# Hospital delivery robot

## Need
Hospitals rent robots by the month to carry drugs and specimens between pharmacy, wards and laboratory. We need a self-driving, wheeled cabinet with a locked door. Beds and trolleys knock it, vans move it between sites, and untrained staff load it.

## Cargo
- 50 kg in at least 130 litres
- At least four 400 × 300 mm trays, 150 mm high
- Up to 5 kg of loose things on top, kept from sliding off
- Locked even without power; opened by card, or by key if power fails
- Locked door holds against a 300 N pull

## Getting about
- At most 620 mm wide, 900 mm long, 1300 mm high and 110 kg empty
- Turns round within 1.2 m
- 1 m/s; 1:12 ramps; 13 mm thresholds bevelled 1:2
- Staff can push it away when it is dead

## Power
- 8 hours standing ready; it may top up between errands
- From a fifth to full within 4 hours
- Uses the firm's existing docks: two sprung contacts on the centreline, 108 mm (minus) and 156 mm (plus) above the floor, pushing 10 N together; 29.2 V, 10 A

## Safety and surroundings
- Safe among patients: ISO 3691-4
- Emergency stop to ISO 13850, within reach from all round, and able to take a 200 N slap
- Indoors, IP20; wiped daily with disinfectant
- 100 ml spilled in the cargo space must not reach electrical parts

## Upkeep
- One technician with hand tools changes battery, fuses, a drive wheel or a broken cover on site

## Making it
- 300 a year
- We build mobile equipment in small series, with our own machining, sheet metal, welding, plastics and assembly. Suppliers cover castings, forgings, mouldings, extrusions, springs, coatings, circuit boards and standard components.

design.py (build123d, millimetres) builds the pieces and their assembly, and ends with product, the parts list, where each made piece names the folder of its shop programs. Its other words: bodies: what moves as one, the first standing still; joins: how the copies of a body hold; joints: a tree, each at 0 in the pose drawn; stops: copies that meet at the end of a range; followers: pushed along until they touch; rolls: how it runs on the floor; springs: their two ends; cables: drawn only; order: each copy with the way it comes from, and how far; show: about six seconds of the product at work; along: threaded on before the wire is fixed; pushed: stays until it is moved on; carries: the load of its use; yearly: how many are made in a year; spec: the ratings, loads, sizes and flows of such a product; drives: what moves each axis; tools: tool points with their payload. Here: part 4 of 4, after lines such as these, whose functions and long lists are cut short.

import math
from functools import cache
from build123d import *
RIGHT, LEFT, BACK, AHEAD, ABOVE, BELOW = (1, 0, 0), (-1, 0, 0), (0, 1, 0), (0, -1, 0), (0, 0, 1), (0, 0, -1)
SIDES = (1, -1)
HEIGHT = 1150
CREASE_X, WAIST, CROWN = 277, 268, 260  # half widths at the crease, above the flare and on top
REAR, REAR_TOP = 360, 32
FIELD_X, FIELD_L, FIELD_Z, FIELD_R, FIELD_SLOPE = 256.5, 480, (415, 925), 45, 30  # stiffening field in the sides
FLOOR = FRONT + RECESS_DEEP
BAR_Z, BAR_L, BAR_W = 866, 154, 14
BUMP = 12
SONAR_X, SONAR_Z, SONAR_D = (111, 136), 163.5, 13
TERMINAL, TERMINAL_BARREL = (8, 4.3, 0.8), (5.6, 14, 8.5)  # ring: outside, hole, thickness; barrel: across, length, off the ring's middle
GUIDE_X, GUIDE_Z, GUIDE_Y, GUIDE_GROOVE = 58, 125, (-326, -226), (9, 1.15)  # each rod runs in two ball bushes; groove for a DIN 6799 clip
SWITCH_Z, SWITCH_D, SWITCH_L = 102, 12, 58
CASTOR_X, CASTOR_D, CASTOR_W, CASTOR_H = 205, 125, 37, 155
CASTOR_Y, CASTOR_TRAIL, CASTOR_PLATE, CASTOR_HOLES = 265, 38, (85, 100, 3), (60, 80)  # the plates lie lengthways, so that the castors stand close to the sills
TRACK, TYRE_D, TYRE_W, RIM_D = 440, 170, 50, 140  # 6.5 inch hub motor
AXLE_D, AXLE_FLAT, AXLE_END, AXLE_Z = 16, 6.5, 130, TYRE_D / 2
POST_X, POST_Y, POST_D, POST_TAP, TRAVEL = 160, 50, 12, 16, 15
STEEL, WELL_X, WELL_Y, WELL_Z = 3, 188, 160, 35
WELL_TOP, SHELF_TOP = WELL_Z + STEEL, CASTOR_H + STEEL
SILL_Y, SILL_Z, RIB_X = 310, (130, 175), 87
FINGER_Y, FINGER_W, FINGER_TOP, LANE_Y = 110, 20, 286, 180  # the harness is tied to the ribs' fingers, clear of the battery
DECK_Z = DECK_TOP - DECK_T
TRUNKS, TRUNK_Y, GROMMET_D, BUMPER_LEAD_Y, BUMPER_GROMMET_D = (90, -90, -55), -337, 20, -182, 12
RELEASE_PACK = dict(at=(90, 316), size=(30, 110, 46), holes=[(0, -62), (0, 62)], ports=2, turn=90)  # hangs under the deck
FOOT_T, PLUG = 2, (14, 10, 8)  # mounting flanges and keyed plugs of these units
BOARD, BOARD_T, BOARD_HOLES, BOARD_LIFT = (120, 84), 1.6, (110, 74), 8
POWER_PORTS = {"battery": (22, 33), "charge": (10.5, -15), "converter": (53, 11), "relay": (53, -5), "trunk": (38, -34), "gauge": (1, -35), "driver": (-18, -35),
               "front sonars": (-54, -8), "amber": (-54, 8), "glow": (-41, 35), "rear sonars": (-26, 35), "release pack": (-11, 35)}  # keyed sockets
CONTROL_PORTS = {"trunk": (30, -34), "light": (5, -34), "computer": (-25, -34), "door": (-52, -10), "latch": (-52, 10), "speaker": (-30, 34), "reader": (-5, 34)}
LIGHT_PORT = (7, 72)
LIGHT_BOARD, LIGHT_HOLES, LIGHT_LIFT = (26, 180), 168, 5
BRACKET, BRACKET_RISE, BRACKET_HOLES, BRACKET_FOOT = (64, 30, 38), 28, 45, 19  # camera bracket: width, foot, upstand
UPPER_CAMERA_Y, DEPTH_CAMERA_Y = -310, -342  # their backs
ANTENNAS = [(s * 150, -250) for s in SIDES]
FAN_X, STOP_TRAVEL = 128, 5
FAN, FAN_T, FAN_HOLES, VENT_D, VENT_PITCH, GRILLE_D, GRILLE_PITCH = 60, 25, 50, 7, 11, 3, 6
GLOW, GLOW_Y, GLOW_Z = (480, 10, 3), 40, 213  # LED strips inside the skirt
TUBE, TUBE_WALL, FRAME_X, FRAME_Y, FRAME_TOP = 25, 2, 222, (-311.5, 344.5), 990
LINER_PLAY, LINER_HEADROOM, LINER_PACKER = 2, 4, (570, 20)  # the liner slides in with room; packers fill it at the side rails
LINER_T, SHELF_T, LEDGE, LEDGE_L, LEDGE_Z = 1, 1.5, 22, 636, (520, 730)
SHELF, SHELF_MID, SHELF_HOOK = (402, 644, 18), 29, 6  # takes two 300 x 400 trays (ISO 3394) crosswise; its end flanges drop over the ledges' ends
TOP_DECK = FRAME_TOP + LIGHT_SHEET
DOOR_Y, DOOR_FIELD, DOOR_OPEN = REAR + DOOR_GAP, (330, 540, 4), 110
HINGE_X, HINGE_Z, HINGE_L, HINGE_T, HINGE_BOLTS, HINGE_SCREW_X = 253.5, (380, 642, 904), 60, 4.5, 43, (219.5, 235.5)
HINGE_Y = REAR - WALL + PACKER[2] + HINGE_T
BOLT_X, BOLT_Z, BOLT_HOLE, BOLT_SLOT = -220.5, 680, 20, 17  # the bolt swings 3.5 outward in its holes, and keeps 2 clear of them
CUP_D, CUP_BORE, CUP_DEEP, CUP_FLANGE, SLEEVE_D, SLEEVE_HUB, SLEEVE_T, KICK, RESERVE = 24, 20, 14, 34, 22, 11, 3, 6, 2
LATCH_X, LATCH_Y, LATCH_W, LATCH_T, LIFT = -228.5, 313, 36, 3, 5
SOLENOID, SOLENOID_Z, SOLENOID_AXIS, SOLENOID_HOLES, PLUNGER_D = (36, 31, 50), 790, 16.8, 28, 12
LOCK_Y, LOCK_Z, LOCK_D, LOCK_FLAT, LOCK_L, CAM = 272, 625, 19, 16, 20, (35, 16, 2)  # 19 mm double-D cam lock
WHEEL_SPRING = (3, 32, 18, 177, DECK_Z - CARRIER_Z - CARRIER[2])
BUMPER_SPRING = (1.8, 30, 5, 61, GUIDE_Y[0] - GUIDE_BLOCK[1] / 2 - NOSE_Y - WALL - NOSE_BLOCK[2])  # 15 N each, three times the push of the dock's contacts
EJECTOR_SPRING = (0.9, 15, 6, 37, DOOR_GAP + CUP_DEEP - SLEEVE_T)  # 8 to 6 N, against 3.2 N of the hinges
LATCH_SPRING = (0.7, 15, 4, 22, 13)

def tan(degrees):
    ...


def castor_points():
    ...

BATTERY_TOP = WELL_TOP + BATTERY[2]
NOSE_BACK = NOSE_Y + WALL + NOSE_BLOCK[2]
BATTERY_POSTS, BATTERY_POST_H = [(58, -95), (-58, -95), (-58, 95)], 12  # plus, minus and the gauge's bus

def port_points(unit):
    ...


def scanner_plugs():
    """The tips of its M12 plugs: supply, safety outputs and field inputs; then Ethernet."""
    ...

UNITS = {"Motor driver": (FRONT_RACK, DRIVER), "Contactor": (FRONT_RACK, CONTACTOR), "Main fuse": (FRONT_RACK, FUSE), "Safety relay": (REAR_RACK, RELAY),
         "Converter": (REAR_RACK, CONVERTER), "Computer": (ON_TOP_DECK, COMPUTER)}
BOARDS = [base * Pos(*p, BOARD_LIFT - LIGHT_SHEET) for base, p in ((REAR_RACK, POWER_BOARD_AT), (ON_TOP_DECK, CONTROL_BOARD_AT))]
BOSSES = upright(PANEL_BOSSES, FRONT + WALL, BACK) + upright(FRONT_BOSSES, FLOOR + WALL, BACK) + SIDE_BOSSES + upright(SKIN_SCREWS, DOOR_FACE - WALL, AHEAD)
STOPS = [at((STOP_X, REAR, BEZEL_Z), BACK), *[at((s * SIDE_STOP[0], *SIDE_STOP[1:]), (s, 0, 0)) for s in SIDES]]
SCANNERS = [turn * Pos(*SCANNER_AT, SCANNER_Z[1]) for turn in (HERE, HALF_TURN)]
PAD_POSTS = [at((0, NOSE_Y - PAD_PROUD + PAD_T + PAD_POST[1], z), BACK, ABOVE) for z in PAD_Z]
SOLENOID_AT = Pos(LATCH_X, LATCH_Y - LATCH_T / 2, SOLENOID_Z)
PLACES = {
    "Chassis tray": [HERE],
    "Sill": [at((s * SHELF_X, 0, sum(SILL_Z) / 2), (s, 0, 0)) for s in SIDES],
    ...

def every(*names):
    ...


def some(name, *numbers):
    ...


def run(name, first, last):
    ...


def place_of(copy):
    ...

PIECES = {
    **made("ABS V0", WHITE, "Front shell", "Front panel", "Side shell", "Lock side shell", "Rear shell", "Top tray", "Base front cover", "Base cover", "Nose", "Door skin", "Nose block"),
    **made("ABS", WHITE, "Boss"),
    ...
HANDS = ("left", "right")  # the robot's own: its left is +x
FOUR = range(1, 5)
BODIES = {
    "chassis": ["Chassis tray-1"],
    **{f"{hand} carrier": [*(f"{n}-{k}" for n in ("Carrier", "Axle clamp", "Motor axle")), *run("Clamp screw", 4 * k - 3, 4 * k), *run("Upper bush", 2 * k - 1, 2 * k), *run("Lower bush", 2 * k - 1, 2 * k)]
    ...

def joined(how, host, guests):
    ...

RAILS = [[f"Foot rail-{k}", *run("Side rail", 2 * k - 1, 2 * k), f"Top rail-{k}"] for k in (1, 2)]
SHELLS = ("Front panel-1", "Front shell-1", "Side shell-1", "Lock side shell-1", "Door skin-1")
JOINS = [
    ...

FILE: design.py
    ["Latch pin-1", "Latch plate-1", "linked"],  # a clevis pin, loose in the plate's eye
    *[j for k in (1, 2) for j in joined("glue", f"Front rail-{k}", some("Cable clip", k, k + 2, k + 4))],
    *[j for k, shell in enumerate(SHELLS) for j in joined("glue", shell, run("Boss", 4 * k + 1, 4 * k + 4))],  # solvent cement
    *joined("glue", "Front panel-1", every("Light bar", "Lens window")),
    *joined("glue", "Base front cover-1", every("Eye window", "Cover lug")),
    *joined("glue", "Side shell-1", some("Side lug", 1, 2)), *joined("glue", "Lock side shell-1", some("Side lug", 3, 4)),
    *joined("glue", "Base cover-1", every("Glow strip")),
    *joined("glue", "Nose block-1", every("Guide socket")), *joined("glue", "Nose-1", every("Nose block", "Amber lens")), ["Amber LED strip-1", "Amber lens-1", "glue"],
    *joined("glue", "Rear shell-1", every("Screen", "Speaker")),
    *joined("glue", "Door plate-1", every("Side gasket", "End gasket", "Bolt cup")),
    *joined("glue", "Top deck-1", every("Antenna")), *joined("glue", "Battery strap-1", every("Strap pad")),
]


def joint(name, kind, on, point, axis, moves=None, **more):
    return {"name": name, "type": kind, "on": on, "moves": moves or name, "at": list(point), "axis": list(axis), **more}


JOINTS = [
    *[joint(f"{hand} suspension", "slide", "chassis", (s * POST_X, POST_Y, AXLE_Z), ABOVE, f"{hand} carrier", range=[-TRAVEL, TRAVEL]) for s, hand in zip(SIDES, HANDS)],
    *[joint(f"{hand} wheel", "hinge", f"{hand} carrier", (s * TRACK / 2, 0, AXLE_Z), RIGHT) for s, hand in zip(SIDES, HANDS)],
    *[joint(f"castor swivel {k}", "hinge", "chassis", (x, y, CASTOR_H), ABOVE, f"castor fork {k}") for k, (x, y) in enumerate(castor_points(), 1)],
    *[joint(f"castor wheel {k}", "hinge", f"castor fork {k}", (x, y - CASTOR_TRAIL, CASTOR_D / 2), RIGHT) for k, (x, y) in enumerate(castor_points(), 1)],
    joint("bumper", "slide", "chassis", (GUIDE_X, NOSE_BACK, GUIDE_Z), BACK, "nose", range=[0, BUMP]),
    *[joint(f"{hand} plunger", "slide", "chassis", (s * GUIDE_X, NOSE_BACK, SWITCH_Z), BACK, range=[0, BUMP]) for s, hand in zip(SIDES, HANDS)],
    joint("latch", "slide", "chassis", (LATCH_X, LATCH_Y - LATCH_T / 2, BOLT_Z), ABOVE, range=[0, LIFT]),
    joint("key", "hinge", "chassis", (-FIELD_X, LOCK_Y, LOCK_Z), RIGHT, range=[0, 90], holds_by=["Lock plug-1", "Lock barrel-1"]),
    joint("door", "hinge", "chassis", (HINGE_X, HINGE_Y, HINGE_Z[0]), BELOW, range=[0, DOOR_OPEN], after={"latch": LIFT}, holds_by=["Frame leaf-1", "Door leaf-1"]),
    *[joint(f"stop button {k}", "slide", "chassis", p.position, -Plane(p).z_dir, range=[0, STOP_TRAVEL], holds_by=[f"Stop button head-{k}", f"Stop button body-{k}"]) for k, p in enumerate(STOPS, 1)],
    joint("ejector", "slide", "door", (BOLT_X, REAR, BOLT_Z), AHEAD, range=[-RESERVE, KICK]),
]
STOPPED = [
    *[{"joint": f"{hand} suspension", "at": way * TRAVEL, "between": [f"Carrier-{k + 1}", f"{end} stop-{2 * k + 1}"]} for k, hand in enumerate(HANDS) for way, end in zip(SIDES, ("Upper", "Lower"))],
    {"joint": "bumper", "at": 0, "between": ["Guide clip-1", "Guide block-3"]},
    {"joint": "bumper", "at": BUMP, "between": ["Bumper stop-1", "Guide block-1"]},
    *[{"joint": "latch", "at": end, "between": ["Latch plate-1", "Keeper screw-1"]} for end in (0, LIFT)],
    {"joint": "door", "at": DOOR_OPEN, "between": ["Door leaf-1", "Frame leaf-1"]},
    {"joint": "ejector", "at": KICK, "between": ["Ejector sleeve-1", "Door bolt-1"]},
    {"joint": "ejector", "at": -RESERVE, "between": ["Ejector sleeve-1", "Bolt cup-1"]},
]


def seated(copy, sizes, first, second):
    return {"copy": copy, "from": [first, list(place_of(copy).position)], "to": [second, list((place_of(copy) * Pos(0, 0, sizes[4])).position)]}


SPRINGS = [
    *[seated(f"Wheel spring-{k}", WHEEL_SPRING, f"{HANDS[(k - 1) // 2]} carrier", "chassis") for k in FOUR],
    *[seated(copy, BUMPER_SPRING, "nose", "chassis") for copy in every("Bumper spring")],
    seated("Latch spring-1", LATCH_SPRING, "latch", "chassis"),
    seated("Ejector spring-1", EJECTOR_SPRING, "ejector", "door"),
]


def lead(d, colour, *way, on=None):
    """A cable along straight runs between the points, with a bend of up to four diameters at each; on: a moving body, and how many of the bends' ends it carries."""
    way = [Vector(p) for p in way]
    runs = [b - a for a, b in zip(way, way[1:])]
    wanted = [0, *(4 * d * tan(a.get_angle(b) / 2) for a, b in zip(runs, runs[1:])), 0]
    room = [min(1, (run.length - 1) / (a + b or 1)) for run, a, b in zip(runs, wanted, wanted[1:])]
    points = [(way[0], runs[0])]
    for k, (corner, a, b) in enumerate(zip(way[1:], runs, runs[1:])):
        back = wanted[k + 1] * min(room[k:k + 2])
        points += [(corner - a.normalized() * back, a), (corner + b.normalized() * back, b)]
    points.append((way[-1], runs[-1]))
    body, count = on or ("chassis", 0)
    return {"d": d, "finish": f"{colour} rubber",
            "through": [[body if k < count else "chassis", [round(v, 2) for v in p], [round(v, 4) for v in run.normalized()]] for k, (p, run) in enumerate(points)]}


def rise(port, z, *over):
    """Up from a socket to the height z, and on at that height."""
    return [port, (port[0], port[1], z), *[(x, y, z) for x, y in over]]


def drop(port, z):
    return rise(port, z)[::-1]


def arch(first, second, z, *over):
    return rise(first, z, *over) + drop(second, z)


def lane(s, z, layer):
    """Past the battery, from front to back, along the fingers of a rib; the cable ties there are not drawn"""
    return [(s * (RIB_X + STEEL + 4 + 8 * layer), k * LANE_Y, z) for k in (-1, 1)]


def port(name, k):
    unit = UNITS[name][1] if name in UNITS else RELEASE_PACK
    return tuple((PLACES[name][0] * Pos(*port_points(unit)[k - 1], unit["size"][2] + PLUG[2])).position)


def power(name, dx=0, dy=0):
    return tuple((BOARDS[0] * Pos(*POWER_PORTS[name], BOARD_T) * Pos(dx, dy)).position)


def control(name):
    return tuple((BOARDS[1] * Pos(*CONTROL_PORTS[name], BOARD_T)).position)


def behind(copy, deep, run, dx=0, dy=0):
    """From the back of a unit, straight out along its axis."""
    return [tuple((place_of(copy) * Pos(dx, dy, -z)).position) for z in (deep, deep + run)]


def trunk(k, dx, low, high):
    """Up through a grommet, behind the front shell and over the top deck's edge."""
    x = TRUNKS[k] + dx
    return [(x, TRUNK_Y, low), (x, TRUNK_Y, TOP_DECK + 26), (x, TRUNK_Y + 62, high)]


def scanner_lead(k, plug, run):
    """Straight out of a scanner's plug."""
    return [tuple((SCANNERS[k] * scanner_plugs()[plug] * Pos(0, 0, z)).position) for z in (0, run)]


def pad_lead(k, y):
    """From the barrel of a pad's terminal, straight back."""
    x, start, z = (PAD_POSTS[k] * Pos(TERMINAL_BARREL[2], 0, TERMINAL_BARREL[1])).position
    return [(x, start, z), (x, y, z)]


def motor_lead(s, hand, k, z):
    """Out of the hollow axle, and up in a slack loop beside the battery."""
    x = s * (AXLE_END - 28)
    cable = lead(8, "black", (s * AXLE_END, 0, AXLE_Z), (x, 0, AXLE_Z), (x, 80, AXLE_Z + 80), (x + s * 10, 60, z), (x + s * 10, -LANE_Y, z), *drop(port("Motor driver", k), z), on=(f"{hand} carrier", 3))
    del cable["through"][3:6]
    return cable


PLUS, MINUS, GAUGE = [(x, y, BATTERY_TOP + BATTERY_POST_H) for x, y in BATTERY_POSTS]
OVER_SHELF, RISER_Y, SIDE_GAP = SHELF_TOP + 8, -316, -FRAME_X - 22
NOSE = ("nose", 1)

# Rails
#   25.6 V, 40 A   battery > main fuse > isolator > contactor > motor driver > two hub motors (15 A rated, 30 A for 3 s; 6 mm2)
#   25.6 V, 10 A   isolator > power board (4 mm2; shunt, branch fuses) > converter 5 A; safety relay with scanners, contactor and brakes 3 A; lights, release battery and the driver's logic 3 A;
#                  trunk to the control board 3 A
#   29.2 V, 10 A   charging pads > the power board's charge relay (16 A) and fuse (15 A) > battery, from a fifth to full in 3.4 hours with the robot on;
#                  by a diode the pads also feed that relay and its controller, so a flat battery charges
#   24 V, 2 A      release battery > brake release key > brakes, for 1 hour, whatever the state of battery, fuses and isolator
#   12 V, 10 A     converter > trunk > computer, screen and fan; 5 V by USB to both cameras; 12 V and 3.3 V for sensors and logic are made on both main boards
# Safety relay
#   inputs: three stop buttons (in series, both channels), bumper switches (in series), both scanners, both encoders, the contactor's mirror contact, the key's NC contact, the reset button
#   outputs: the contactor's coil, the driver's safe torque off, the scanners' field inputs, and two contacts in series that are the brakes' only supply while the key is off
#   any stop opens all three of contactor, torque and brake supply; the key, when on, is a stop; stop buttons and key need the reset button
#   the fields follow the wheels' speed; under 0.1 m/s the front field shrinks to a short one ahead of each front corner, for dock and lift; a pressed bumper allows only reversing, at that speed
#   on the ramps that its map marks, the computer keeps to 1 m/s; in case it fails to, the fields above that speed are long enough for a stop on a wet ramp
# Plugs and buses
#   on each board, only sockets with the same pin-out take the same plug; RS485 and CAN have a TVS array at every socket
# Loads and inputs
#   hub motors and Hall sensors: motor driver, one 8 mm lead each, whose brake and encoder cores pass through to the key and the safety relay
#   scanners' data: one Ethernet lead each, up the third trunk to the computer
#   sonars, battery gauge: RS485 on the power board; amber strip, glow strips: its MOSFETs; motor driver: its CAN and 24 V socket
#   latch solenoid, light bar: MOSFETs of the control board; door switch, card reader, speaker: its sockets; cameras, screen, fan, antennas, control board: computer
CABLES = [
    lead(7, "red", *arch(PLUS, port("Main fuse", 2), 227)),
    lead(7, "red", *rise(port("Main fuse", 1), 233), *lane(1, 233, 1), (-20, 196, 222), *behind("Isolator-1", 48, 90, 4.5, -3)[::-1]),
    lead(7, "red", *behind("Isolator-1", 48, 90, -4.5, -3), *lane(-1, 263, 0)[::-1], *drop(port("Contactor", 3), 270)),
    lead(7, "red", *arch(port("Contactor", 1), port("Motor driver", 1), 266)),
    lead(7, "black", *arch(MINUS, port("Motor driver", 2), 242)),
    lead(4, "red", *behind("Isolator-1", 48, 40, 0, 6), *drop(power("battery", 3.6), 240)),
    lead(4, "black", (MINUS[0], MINUS[1] + 9, MINUS[2] - 5), (-42, -40, MINUS[2]), (-42, 120, 220), *drop(power("battery", -3.6), 220)),
    lead(4, "grey", *arch(GAUGE, power("gauge"), 260)),
    motor_lead(1, HANDS[0], 3, 260), motor_lead(-1, HANDS[1], 7, 239),
    lead(4, "grey", *rise(port("Motor driver", 4), 238), *lane(-1, 281, 1), *drop(power("driver"), 281)),
    lead(5, "yellow", *rise(port("Safety relay", 5), 270), (-20, 320, 270), *behind("Brake release-1", 40, 24, 5, -4)[::-1]),
    lead(4, "grey", *behind("Brake release-1", 40, 60, -5, -4), *lane(-1, 251, 0)[::-1], *drop(port("Motor driver", 5), 246)),
    lead(4, "red", *rise(port("Release battery", 1), 220), (-20, 334, 220), (-80, 326, 228), *behind("Brake release-1", 40, 20, 0, 5)[::-1]),
    lead(3, "red", *arch(port("Release battery", 2), power("release pack"), 221, (70, 304), (0, 294))),
    lead(5, "yellow", *rise(port("Safety relay", 8), 264), *lane(1, 264, 0)[::-1], (60, -200, 282), *drop(port("Motor driver", 6), 282)),
    lead(3, "yellow", *behind("Reset button-1", 40, 16), (20, 322, 262), *drop(port("Safety relay", 10), 262)),
    lead(5, "black", *arch(power("converter"), port("Converter", 2), 278)),
    lead(4, "yellow", *arch(power("relay"), port("Safety relay", 2), 260)),
    lead(4, "yellow", *rise(port("Safety relay", 7), 272), *lane(1, 272, 0)[::-1], *drop(port("Contactor", 2), 270)),
    lead(5, "yellow", *scanner_lead(0, 0, 50), *lane(1, 251, 0), *drop(port("Safety relay", 6), 262)),
    lead(5, "yellow", *scanner_lead(1, 0, 50), (-100, 262, 272), *drop(port("Safety relay", 4), 272)),
    lead(5, "green", *scanner_lead(0, 1, 30), (100, -302, 228), (20, -324, 228), *trunk(2, 3, 226, 1082), *drop(port("Computer", 8), 1096)),
    lead(5, "green", *scanner_lead(1, 1, 50), *lane(-1, 270, 1)[::-1], (-58, -270, 252), *trunk(2, -3, 246, 1068), (-100, -190, 1086), *drop(port("Computer", 9), 1086)),
    lead(4, "yellow", *behind("Bumper switch-1", -22, -30), *behind("Bumper switch-2", -22, -30, 4)[::-1]),
    lead(4, "yellow", behind("Bumper switch-2", -22, 0, -2)[0], (-GUIDE_X, GUIDE_Y[1] - 20, SWITCH_Z), *rise((-GUIDE_X, BUMPER_LEAD_Y, SWITCH_Z), 278), *lane(-1, 278, 0),
         *drop(port("Safety relay", 3), 268)),
    lead(4, "red", *pad_lead(0, -350), *rise((22, RISER_Y - 6, OVER_SHELF), 206), (30, -270, 286), *lane(-1, 239, 0), *drop(power("charge", -2.5), 239), on=NOSE),
    lead(4, "black", *pad_lead(1, -354), (-26, -354, OVER_SHELF), *rise((-26, RISER_Y, OVER_SHELF), 246), (-50, -200, 270), *lane(-1, 269, 0), *drop(power("charge", 2.5), 269), on=NOSE),
    *[lead(3, "grey", *behind(f"Sonar-{k + 1}", 18, 14), *behind(f"Sonar-{k}", 18, 14, 2 * s)[::-1], on=("nose", 6)) for k, s in ((1, 1), (3, -1))],
    lead(3, "grey", *behind("Sonar-1", 18, 72, -2), (SONAR_X[0], RISER_Y, 214), *lane(1, 278, 0), *drop(power("front sonars", 0, 2), 284), on=NOSE),
    lead(3, "grey", *behind("Sonar-3", 18, 72, 2), (-SONAR_X[0], RISER_Y, 206), *lane(-1, 257, 0), *drop(power("front sonars", 0, -2), 257), on=NOSE),
    lead(3, "grey", *behind("Sonar-5", 18, 20), (120, 346, 210), (-40, 330, 210), (-70, 304, 222), *drop(power("rear sonars", 2), 222)),
    lead(3, "grey", *behind("Sonar-6", 18, 14), (-130, 350, 222), *drop(power("rear sonars", -2), 226)),
    lead(3, "white", tuple((place_of("Amber LED strip-1") * Pos(-120, 0, 2)).position), *rise((-134, RISER_Y, 181), 254), *lane(-1, 248, 1), *drop(power("amber"), 248), on=NOSE),
    lead(3, "white", (CREASE_X - 4, 274, GLOW_Z), (140, 298, GLOW_Z), (-60, 296, 216), *drop(power("glow", 2), 218)),
    lead(3, "white", (4 - CREASE_X, 274, GLOW_Z), (-200, 274, GLOW_Z), *drop(power("glow", -2), 218)),
    lead(8, "black", *rise(port("Converter", 1), 242), *lane(1, 242, 0)[::-1], *trunk(0, 2.2, 270, 1088), *drop(port("Computer", 1), 1088)),
    lead(4, "blue", (50, DEPTH_CAMERA_Y - 8, DECK_Z - BRACKET_RISE), *trunk(0, -4.2, DECK_Z - BRACKET_RISE, 1074)[:2], (60, -275, 1074), *drop(port("Computer", 2), 1074)),
    lead(8, "grey", *rise(power("trunk"), 234), *lane(-1, 230, 0)[::-1], *trunk(1, -2.2, 254, 1040), (-110, -200, 1040), (70, -180, 1040), *drop(control("trunk"), 1040)),
    lead(4, "yellow", *rise(port("Safety relay", 1), 262), *lane(-1, 284, 0)[::-1], *trunk(1, 4.2, 268, 1020), (-170, -190, 1024), *behind("Stop button contacts-3", 47, 28, -5, -14)[::-1]),
    lead(4, "yellow", *behind("Stop button contacts-3", 47, 28, 5, 14), *behind("Stop button contacts-2", 47, 28, -5, 14)[::-1]),
    lead(4, "yellow", *behind("Stop button contacts-2", 47, 28, 5, -14), (205, 200, 1034), *behind("Stop button contacts-1", 47, 30, 5, 14)[::-1]),
    lead(4, "blue", *behind("Upper camera-1", 0, 30, 0, 14), (-30, -200, 1080), *drop(port("Computer", 3), 1080)),
    lead(3, "black", (ANTENNAS[0][0], ANTENNAS[0][1] + 22.5, TOP_DECK + 5), (ANTENNAS[0][0], -190, TOP_DECK + 5), (50, -120, 1070), *drop(port("Computer", 4), 1070)),
    lead(3, "black", (ANTENNAS[1][0], ANTENNAS[1][1] + 22.5, TOP_DECK + 5), (ANTENNAS[1][0], -205, TOP_DECK + 5), (-166, -180, 1070), *drop(port("Computer", 5), 1070)),
    lead(5, "black", *behind("Screen-1", 22, 50), (-30, 0, 1080), *drop(port("Computer", 6), 1080)),
    lead(4, "blue", *arch(port("Computer", 7), control("computer"), 1074, (40, -40))),
    lead(3, "black", *behind("Fan-1", FAN_T, 28, -20, -28), (60, 100, 1066), *drop(port("Computer", 10), 1066)),
    lead(4, "grey", *behind("Card reader-1", 26, 50), *drop(control("reader"), 1030)),
    lead(3, "black", *behind("Speaker-1", -14, -40), (-120, 220, 1020), *drop(control("speaker"), 1020)),
    lead(4, "white", (LIGHT_PORT[0], FLOOR - LIGHT_LIFT - BOARD_T - 2, BAR_Z + LIGHT_PORT[1]), (LIGHT_BOARD[0], FLOOR - 9, BAR_Z + LIGHT_PORT[1]), (LIGHT_BOARD[0], -329, BAR_Z + LIGHT_PORT[1]),
         (45, -329, 1012), *drop(control("light"), 1014)),
    lead(4, "black", (LATCH_X, SOLENOID_AT.position.Y - 13.5, SOLENOID_Z), (SIDE_GAP, 272, SOLENOID_Z), (SIDE_GAP, 272, 1020), (-205, 200, 1020), *drop(control("latch"), 1020)),
    lead(4, "grey", *behind("Door switch-1", -46, -110), (SIDE_GAP, 190, 700), (SIDE_GAP, 190, 1028), *drop(control("door"), 1028)),
]


def put(what, way=None, travel=60):
    """One step; what: a copy, a group, or copies that go in together."""
    return [{"put": [what] if isinstance(what, str) else list(what), **({"from": list(way), "travel": travel} if way else {})}]


def fit(what, travel=30, sign=1):
    """Steps for copies that each go in along their own axis."""
    ways = {}
    for copy in what:
        ways.setdefault(tuple(round(sign * v, 6) + 0 for v in Plane(place_of(copy)).z_dir), []).append(copy)
    return [step for way, alike in ways.items() for step in put(alike, way, travel)]


def reach_in(what, travel, out, **more):
    """Steps for fasteners that come in from the side, and then along their own axis; out: the way that they come, by their place."""
    paths = {}
    for copy in what:
        place = Plane(place_of(copy))
        paths.setdefault(tuple(tuple(round(v, 3) + 0 for v in move) for move in (place.z_dir * travel, out(place.origin))), []).append(copy)
    return [{"put": alike, "path": [list(move) for move in path], **more} for path, alike in paths.items()]


def sideways(point):
    return math.copysign(120, point.X), 0, 0


def through_the_door(point):
    return 0, REAR + 60 - FRAME_Y[0], 0


def group(name, steps, way=None, travel=60, **more):
    """Built aside, then put in as one."""
    return [{"group": name, "steps": steps}, {**put("@" + name, way, travel)[0], **more}]


def lowered(name, steps, lift):
    """Built aside, brought in through the door, and lowered into place."""
    return [{"group": name, "steps": steps}, {"put": ["@" + name], "path": [[0, 0, lift], list(through_the_door(None))]}]


def drive_module(k, hand):
    pair = (2 * k - 1, 2 * k)
    return group(f"{hand} drive", [
        *put(f"Carrier-{k}"), *fit(some("Upper bush", *pair) + some("Lower bush", *pair)),
        *put([f"Motor axle-{k}", f"Motor hub-{k}", f"Tyre-{k}"], BELOW, 200), *put(f"Axle clamp-{k}", BELOW, 100), *fit(run("Clamp screw", 4 * k - 3, 4 * k), 40),
        *fit(some("Post", *pair), 150), *fit(some("Lower stop", *pair), 40, -1), *fit(some("Upper stop", *pair), 150), *fit(some("Wheel spring", *pair), 160)], ABOVE, 300)


def bossed(shell, k):
    steps = put(shell)
    for n in range(4 * k + 1, 4 * k + 5):
        steps += group(f"boss {n}", [*put(f"Boss insert-{n}"), *fit([f"Boss-{n}"], 30, -1)], Plane(BOSSES[n - 1]).z_dir, 40)
    return steps


def guide_block(k):
    return group(f"guide block {k}", [*put(f"Guide block-{k}"), *fit([f"Guide bush-{k}"], 40)], BELOW, 100)


def scanner(k):
    return group(f"scanner {k}", [*put(f"Scanner-{k}"), *fit([f"Scanner plate-{k}"]), *fit(run("Scanner screw", 3 * k - 2, 3 * k))], BELOW)


def stop_button(k):
    return [*put([f"Stop button body-{k}", f"Stop button head-{k}"], Plane(STOPS[k - 1]).z_dir, 40), *fit([f"Stop button nut-{k}"], 30, -1), *fit([f"Stop button contacts-{k}"], 40, -1)]


ORDER = [
    *put("Chassis tray-1"), *put(every("Rib"), ABOVE, 130), *fit(every("Sill", "Strap nut", "Chassis grommet")), *fit(every("Tray standoff"), 30, -1),
    *[step for k in FOUR for step in put([f"Castor plate-{k}", f"Castor fork-{k}", f"Castor wheel-{k}"], BELOW, 130)],     *[{"put": some("Castor bolt", *range(first, 17, 2)), "path": [[0, s * 0.4, -20.5], [0, s * 50, -150]]} for first, s in zip((1, 2), SIDES)],  # past the forks, with a little of the holes' play
    *fit(every("Castor nut")),  # each castor is turned aside for the key
    *[step for k, hand in enumerate(HANDS, 1) for step in drive_module(k, hand)], *fit(run("Post screw", 1, 4)),
    *put(every("Scanner guard", "Corner guard"), ABOVE), *fit(every("Guard screw"), 20),
    *guide_block(1), *guide_block(2), *fit(run("Guide block screw", 1, 4)), *[step for k in (1, 2) for step in put([f"Bumper switch-{k}", f"Switch plunger-{k}"], BACK, 80)],
    *guide_block(3), *guide_block(4), *fit(run("Guide block screw", 5, 8)),  # drawn tight once the rods are in
    *group("nose", [*put("Nose-1"),
                    *group("nose block", [*put("Nose block-1"), *fit(every("Guide socket")), *fit(every("Guide rod")), *fit(every("Guide screw"))], BACK),
                    *fit(every("Charging pad")), *fit(every("Pad screw", "Pad nut") + run("Sonar", 1, 4)), *fit(every("Ring terminal")), *fit(every("Terminal washer")), *fit(every("Terminal screw")),
                    *fit(every("Amber lens", "Amber LED strip")), *fit(every("Bumper stop"), 190), *fit(every("Bumper spring"), 190)], AHEAD, 200),
    *put(every("Guide clip"), BELOW),
    *group("drive tray", [*put("Drive tray-1"), *fit(run("Unit nut", 1, 8)), *fit(every("Motor driver", "Contactor", "Main fuse")), *fit(run("Unit screw", 1, 8))], ABOVE, 150),
    *group("power tray", [*put("Power tray-1"), *fit(run("Unit nut", 9, 12)), *fit(run("Board standoff", 1, 4), 20, -1), *fit(every("Safety relay", "Converter", "Power board")),
                          *fit(run("Unit screw", 9, 12) + every("Power hood"), 40), *fit(every("Hood screw"))], ABOVE, 150),
    *fit(every("Tray screw")), *fit(run("Spacer", 1, 5), 150), *fit(run("Spacer screw", 1, 5)),
    *group("deck", [
        *put("Deck-1"), *fit(every("Hatch standoff", "Levelling standoff"), 40, -1), *fit(every("Cover nut", "Grommet", "Frame pin") + some("Bracket nut", 1, 2, 5, 6)),
        *put("Spacer-6", BELOW), *fit(["Spacer screw-12"]),
        *group("frame", [
            *put("Front upright-2"), *put(RAILS[1], BACK), *put("Latch upright-1", BACK), *put(every("Cross rail", "Front rail"), RIGHT),
            *put("Front upright-1", RIGHT), *put(RAILS[0], RIGHT), *put("Hinge upright-1", RIGHT),
            *reach_in(run("Frame sleeve", 1, 12), 60, through_the_door), *reach_in(run("Frame sleeve", 13, 18) + every("Foot sleeve"), 30, sideways), *fit(every("Cable clip"))], ABOVE),
        *fit(every("Foot bolt"), 45), *reach_in(every("Foot nut"), 30, sideways),
        *fit(["Camera bracket-1", "Release battery-1"]), *fit(some("Bracket screw", 1, 2, 5, 6)), *fit(every("Depth camera")), *fit(some("Camera screw", 1, 2)),
        *put(every("Levelling spring"), BELOW), *scanner(1), *scanner(2), *fit(every("Levelling screw", "Levelling lock screw"))], ABOVE, 150),
    *fit(run("Spacer screw", 6, 11) + run("Post screw", 5, 8)),
    *lowered("liner", [*put("Liner floor-1"), *put(some("Shelf ledge", 3, 4), RIGHT),
                       *group("liner top", [*put("Liner roof-1"), *put(some("Shelf ledge", 1, 2), LEFT)], RIGHT, 420), *put("Liner wall-1", AHEAD)], LINER_HEADROOM - 0.5),
    *[{"put": some("Liner packer", k, k + 1), "path": [[0, 0, TUBE + 5], [s * 120, 0, 0]]} for k, s in zip((1, 3), SIDES)], *reach_in(every("Liner rivet"), 30, through_the_door),
    *group("latch", [*put("Latch body-1"), *fit(every("Latch slide")),
                     *group("latch plate", [*put("Latch plate-1"), *put("Solenoid plunger-1", ABOVE), *fit(every("Latch pin")), *fit(every("Latch spring"), 60)], AHEAD),
                     *fit(every("Keeper screw")), *fit(every("Solenoid frame"), 70), *fit(every("Solenoid screw"))], LEFT),
    *fit(every("Latch screw"), 40), *put("Door switch-1", BACK), *fit(every("Door stop")), *reach_in(every("Door switch nut"), 16, sideways),
    *group("top deck", [*put("Top deck-1"), *fit(run("Unit nut", 13, 16) + some("Bracket nut", 3, 4) + every("Side lug nut")), *fit(run("Board standoff", 5, 8), 20, -1),
                        *fit(every("Tray pillar", "Antenna") + ["Camera bracket-2"]), *fit(run("Pillar screw", 1, 4) + some("Bracket screw", 3, 4)), *fit(every("Upper camera")),
                        *fit(some("Camera screw", 3, 4)), *fit(every("Computer", "Control board")), *fit(run("Unit screw", 13, 16) + every("Board screw"))], ABOVE),
    *fit(every("Deck rivet")),
    *group("base front cover", [*put("Base front cover-1"), *fit(every("Eye window")), *put(some("Cover lug", 1, 2), BACK), *put("Cover lug-3", LEFT), *put("Cover lug-4", RIGHT)], AHEAD, 200),
    *group("base cover", [*put("Base cover-1"), *fit(every("Glow strip", "Isolator", "Brake release", "Reset button") + run("Sonar", 5, 6), 60), *fit(run("Panel nut", 1, 3), 60)], BACK, 640),
    *fit(every("Cover screw")),
    *reach_in(every("Battery"), 300, through_the_door),
    *lowered("strap", [*put("Battery strap-1"), *put(every("Strap pad"), BELOW)], 200), *reach_in(every("Strap screw"), 200, through_the_door),
    *lowered("hatch", [*put("Hatch-1"), *put(every("Hatch side seal"), BELOW), *put(every("Hatch end seal"), BELOW)], 15), *reach_in(every("Hatch washer"), 20, through_the_door),
    *reach_in(every("Hatch screw"), 20, through_the_door),
    *group("rear shell", [*put("Rear shell-1"), *fit(every("Screen", "Speaker", "Card reader"), 40), *fit(["Panel nut-4"], 40), *stop_button(1), *fit(every("Fan"), 40, -1),
                          *fit(every("Fan screw"))], BACK, 80),
    *fit(every("Rear shell bolt"), 40), *reach_in(every("Rear shell nut"), 12, sideways), *fit(every("Hinge packer")),
    *[step for pair in zip(every("Frame leaf"), every("Door leaf")) for step in put(pair, BACK)], *reach_in(every("Frame leaf screw"), 40, sideways),
    *group("side shell", [*bossed("Side shell-1", 2), *put(some("Side lug", 1, 2), LEFT), *stop_button(2)], RIGHT, 90),
    *group("lock side shell", [*bossed("Lock side shell-1", 3), *put(some("Side lug", 3, 4), RIGHT), *stop_button(3),
                               *put("Lock barrel-1", LEFT), *fit(every("Lock nut"), 30, -1), *put("Lock plug-1", RIGHT)], LEFT, 90),
    *group("front", [*bossed("Front shell-1", 1), *fit(every("Light board spacer")), *fit(every("Light board")), *fit(every("Light board screw", "Light board nut")),
                     *group("front panel", [*bossed("Front panel-1", 0), *put("Light bar-1", BACK), *put("Lens window-1", AHEAD)], AHEAD, 200), *fit(every("Panel screw"))], AHEAD, 200),
    *reach_in(every("Shell screw"), 60, through_the_door), *fit(every("Side lug screw")), *reach_in(every("Shelf"), SHELF_HOOK + 4, through_the_door),
    *group("door", [*put("Door plate-1"), *fit(every("Bolt cup")), *put("Ejector spring-1", AHEAD), *put("Ejector sleeve-1", AHEAD), *fit(every("Door bolt")), *fit(every("Door bolt screw")),
                    *fit(every("Skin screw")), *put(every("Side gasket"), AHEAD), *put(every("End gasket"), AHEAD)], BACK, 110, aside={copy: [0, 0, LIFT] for copy in BODIES["latch"]}),
    *fit(every("Door leaf screw")), *group("door skin", bossed("Door skin-1", 4), BACK),  # its screws wait in the plate, and are run in with the door open
    *group("top tray", [*put("Top tray-1"), *put(every("Tray side seal"), ABOVE), *put(every("Tray end seal"), ABOVE)], ABOVE, 110),
    *fit(every("Tray washer")), *fit(run("Pillar screw", 5, 8)),
]

PAYLOAD = 50
product = {
    "name": "Hospital delivery robot",
    "yearly": 300,
    "pieces": PIECES,
    "bodies": BODIES,
    "joins": JOINS,
    "joints": JOINTS,
    "stops": STOPPED,
    "springs": SPRINGS,
    "followers": [*[{"joint": f"{hand} plunger", "between": [f"Switch plunger-{k}", "Nose block-1"], "toward": -1} for k, hand in enumerate(HANDS, 1)],
                  {"joint": "latch", "between": ["Latch plate-1", "Lock plug-1"], "pushed": True},
                  {"joint": "ejector", "between": ["Ejector sleeve-1", "Rear shell-1"], "toward": 1}],
    "rolls": {"along": list(AHEAD), "wheels": [*[[f"{hand} wheel", f"Tyre-{k}"] for k, hand in enumerate(HANDS, 1)], *[[f"castor wheel {k}", f"Castor wheel-{k}"] for k in FOUR]]},
    "drives": [*[{"joint": f"{hand} wheel", "by": [f"Motor axle-{k}", f"Motor hub-{k}"], "rated": 10.8, "peak": 21.6, "speed": 810, "brake": True}
                 for k, hand in enumerate(HANDS, 1)],  # 4 N m x 3 x 0.9 at 15 A, twice that at 30 A; laden, a 1:12 ramp takes 6.3
               {"joint": "latch", "by": ["Solenoid frame-1", "Solenoid plunger-1"], "rated": 12, "peak": 25, "speed": 50}],  # a pulse of 15 N lifts the dry plate against the door's 24 N
    "tools": [{"on": "Hatch-1", "at": [0, SHELF_MID, LEDGE_Z[0]], "payload_kg": PAYLOAD}],
    "carries": [{"on": ["Hatch-1"], "newtons": 200}, *[{"on": [shelf], "newtons": 150} for shelf in every("Shelf")]],
    "cables": CABLES,
    "order": ORDER,
    "show": [{"move": {"roll": -400}, "seconds": 1.5}, {"light": True, "seconds": 0.3}, {"move": {"latch": LIFT}, "seconds": 0.3}, {"move": {"door": 105}, "seconds": 1.3},
             {"move": {"door": 0}, "seconds": 1.1}, {"move": {"latch": 0}, "seconds": 0.2},
             {"move": {"roll": 200, **{f"castor swivel {k}": 180 for k in FOUR}}, "seconds": 1.8}],
    "spec": {"size": [558, 810, HEIGHT], "grams": 90000,
             "volts": 25.6, "watts": 80, "run_hours": 8, "ip": 20},  # standing ready, with one colour of light; driving laden takes about 135 W, and lasts 5 to 6 hours
}
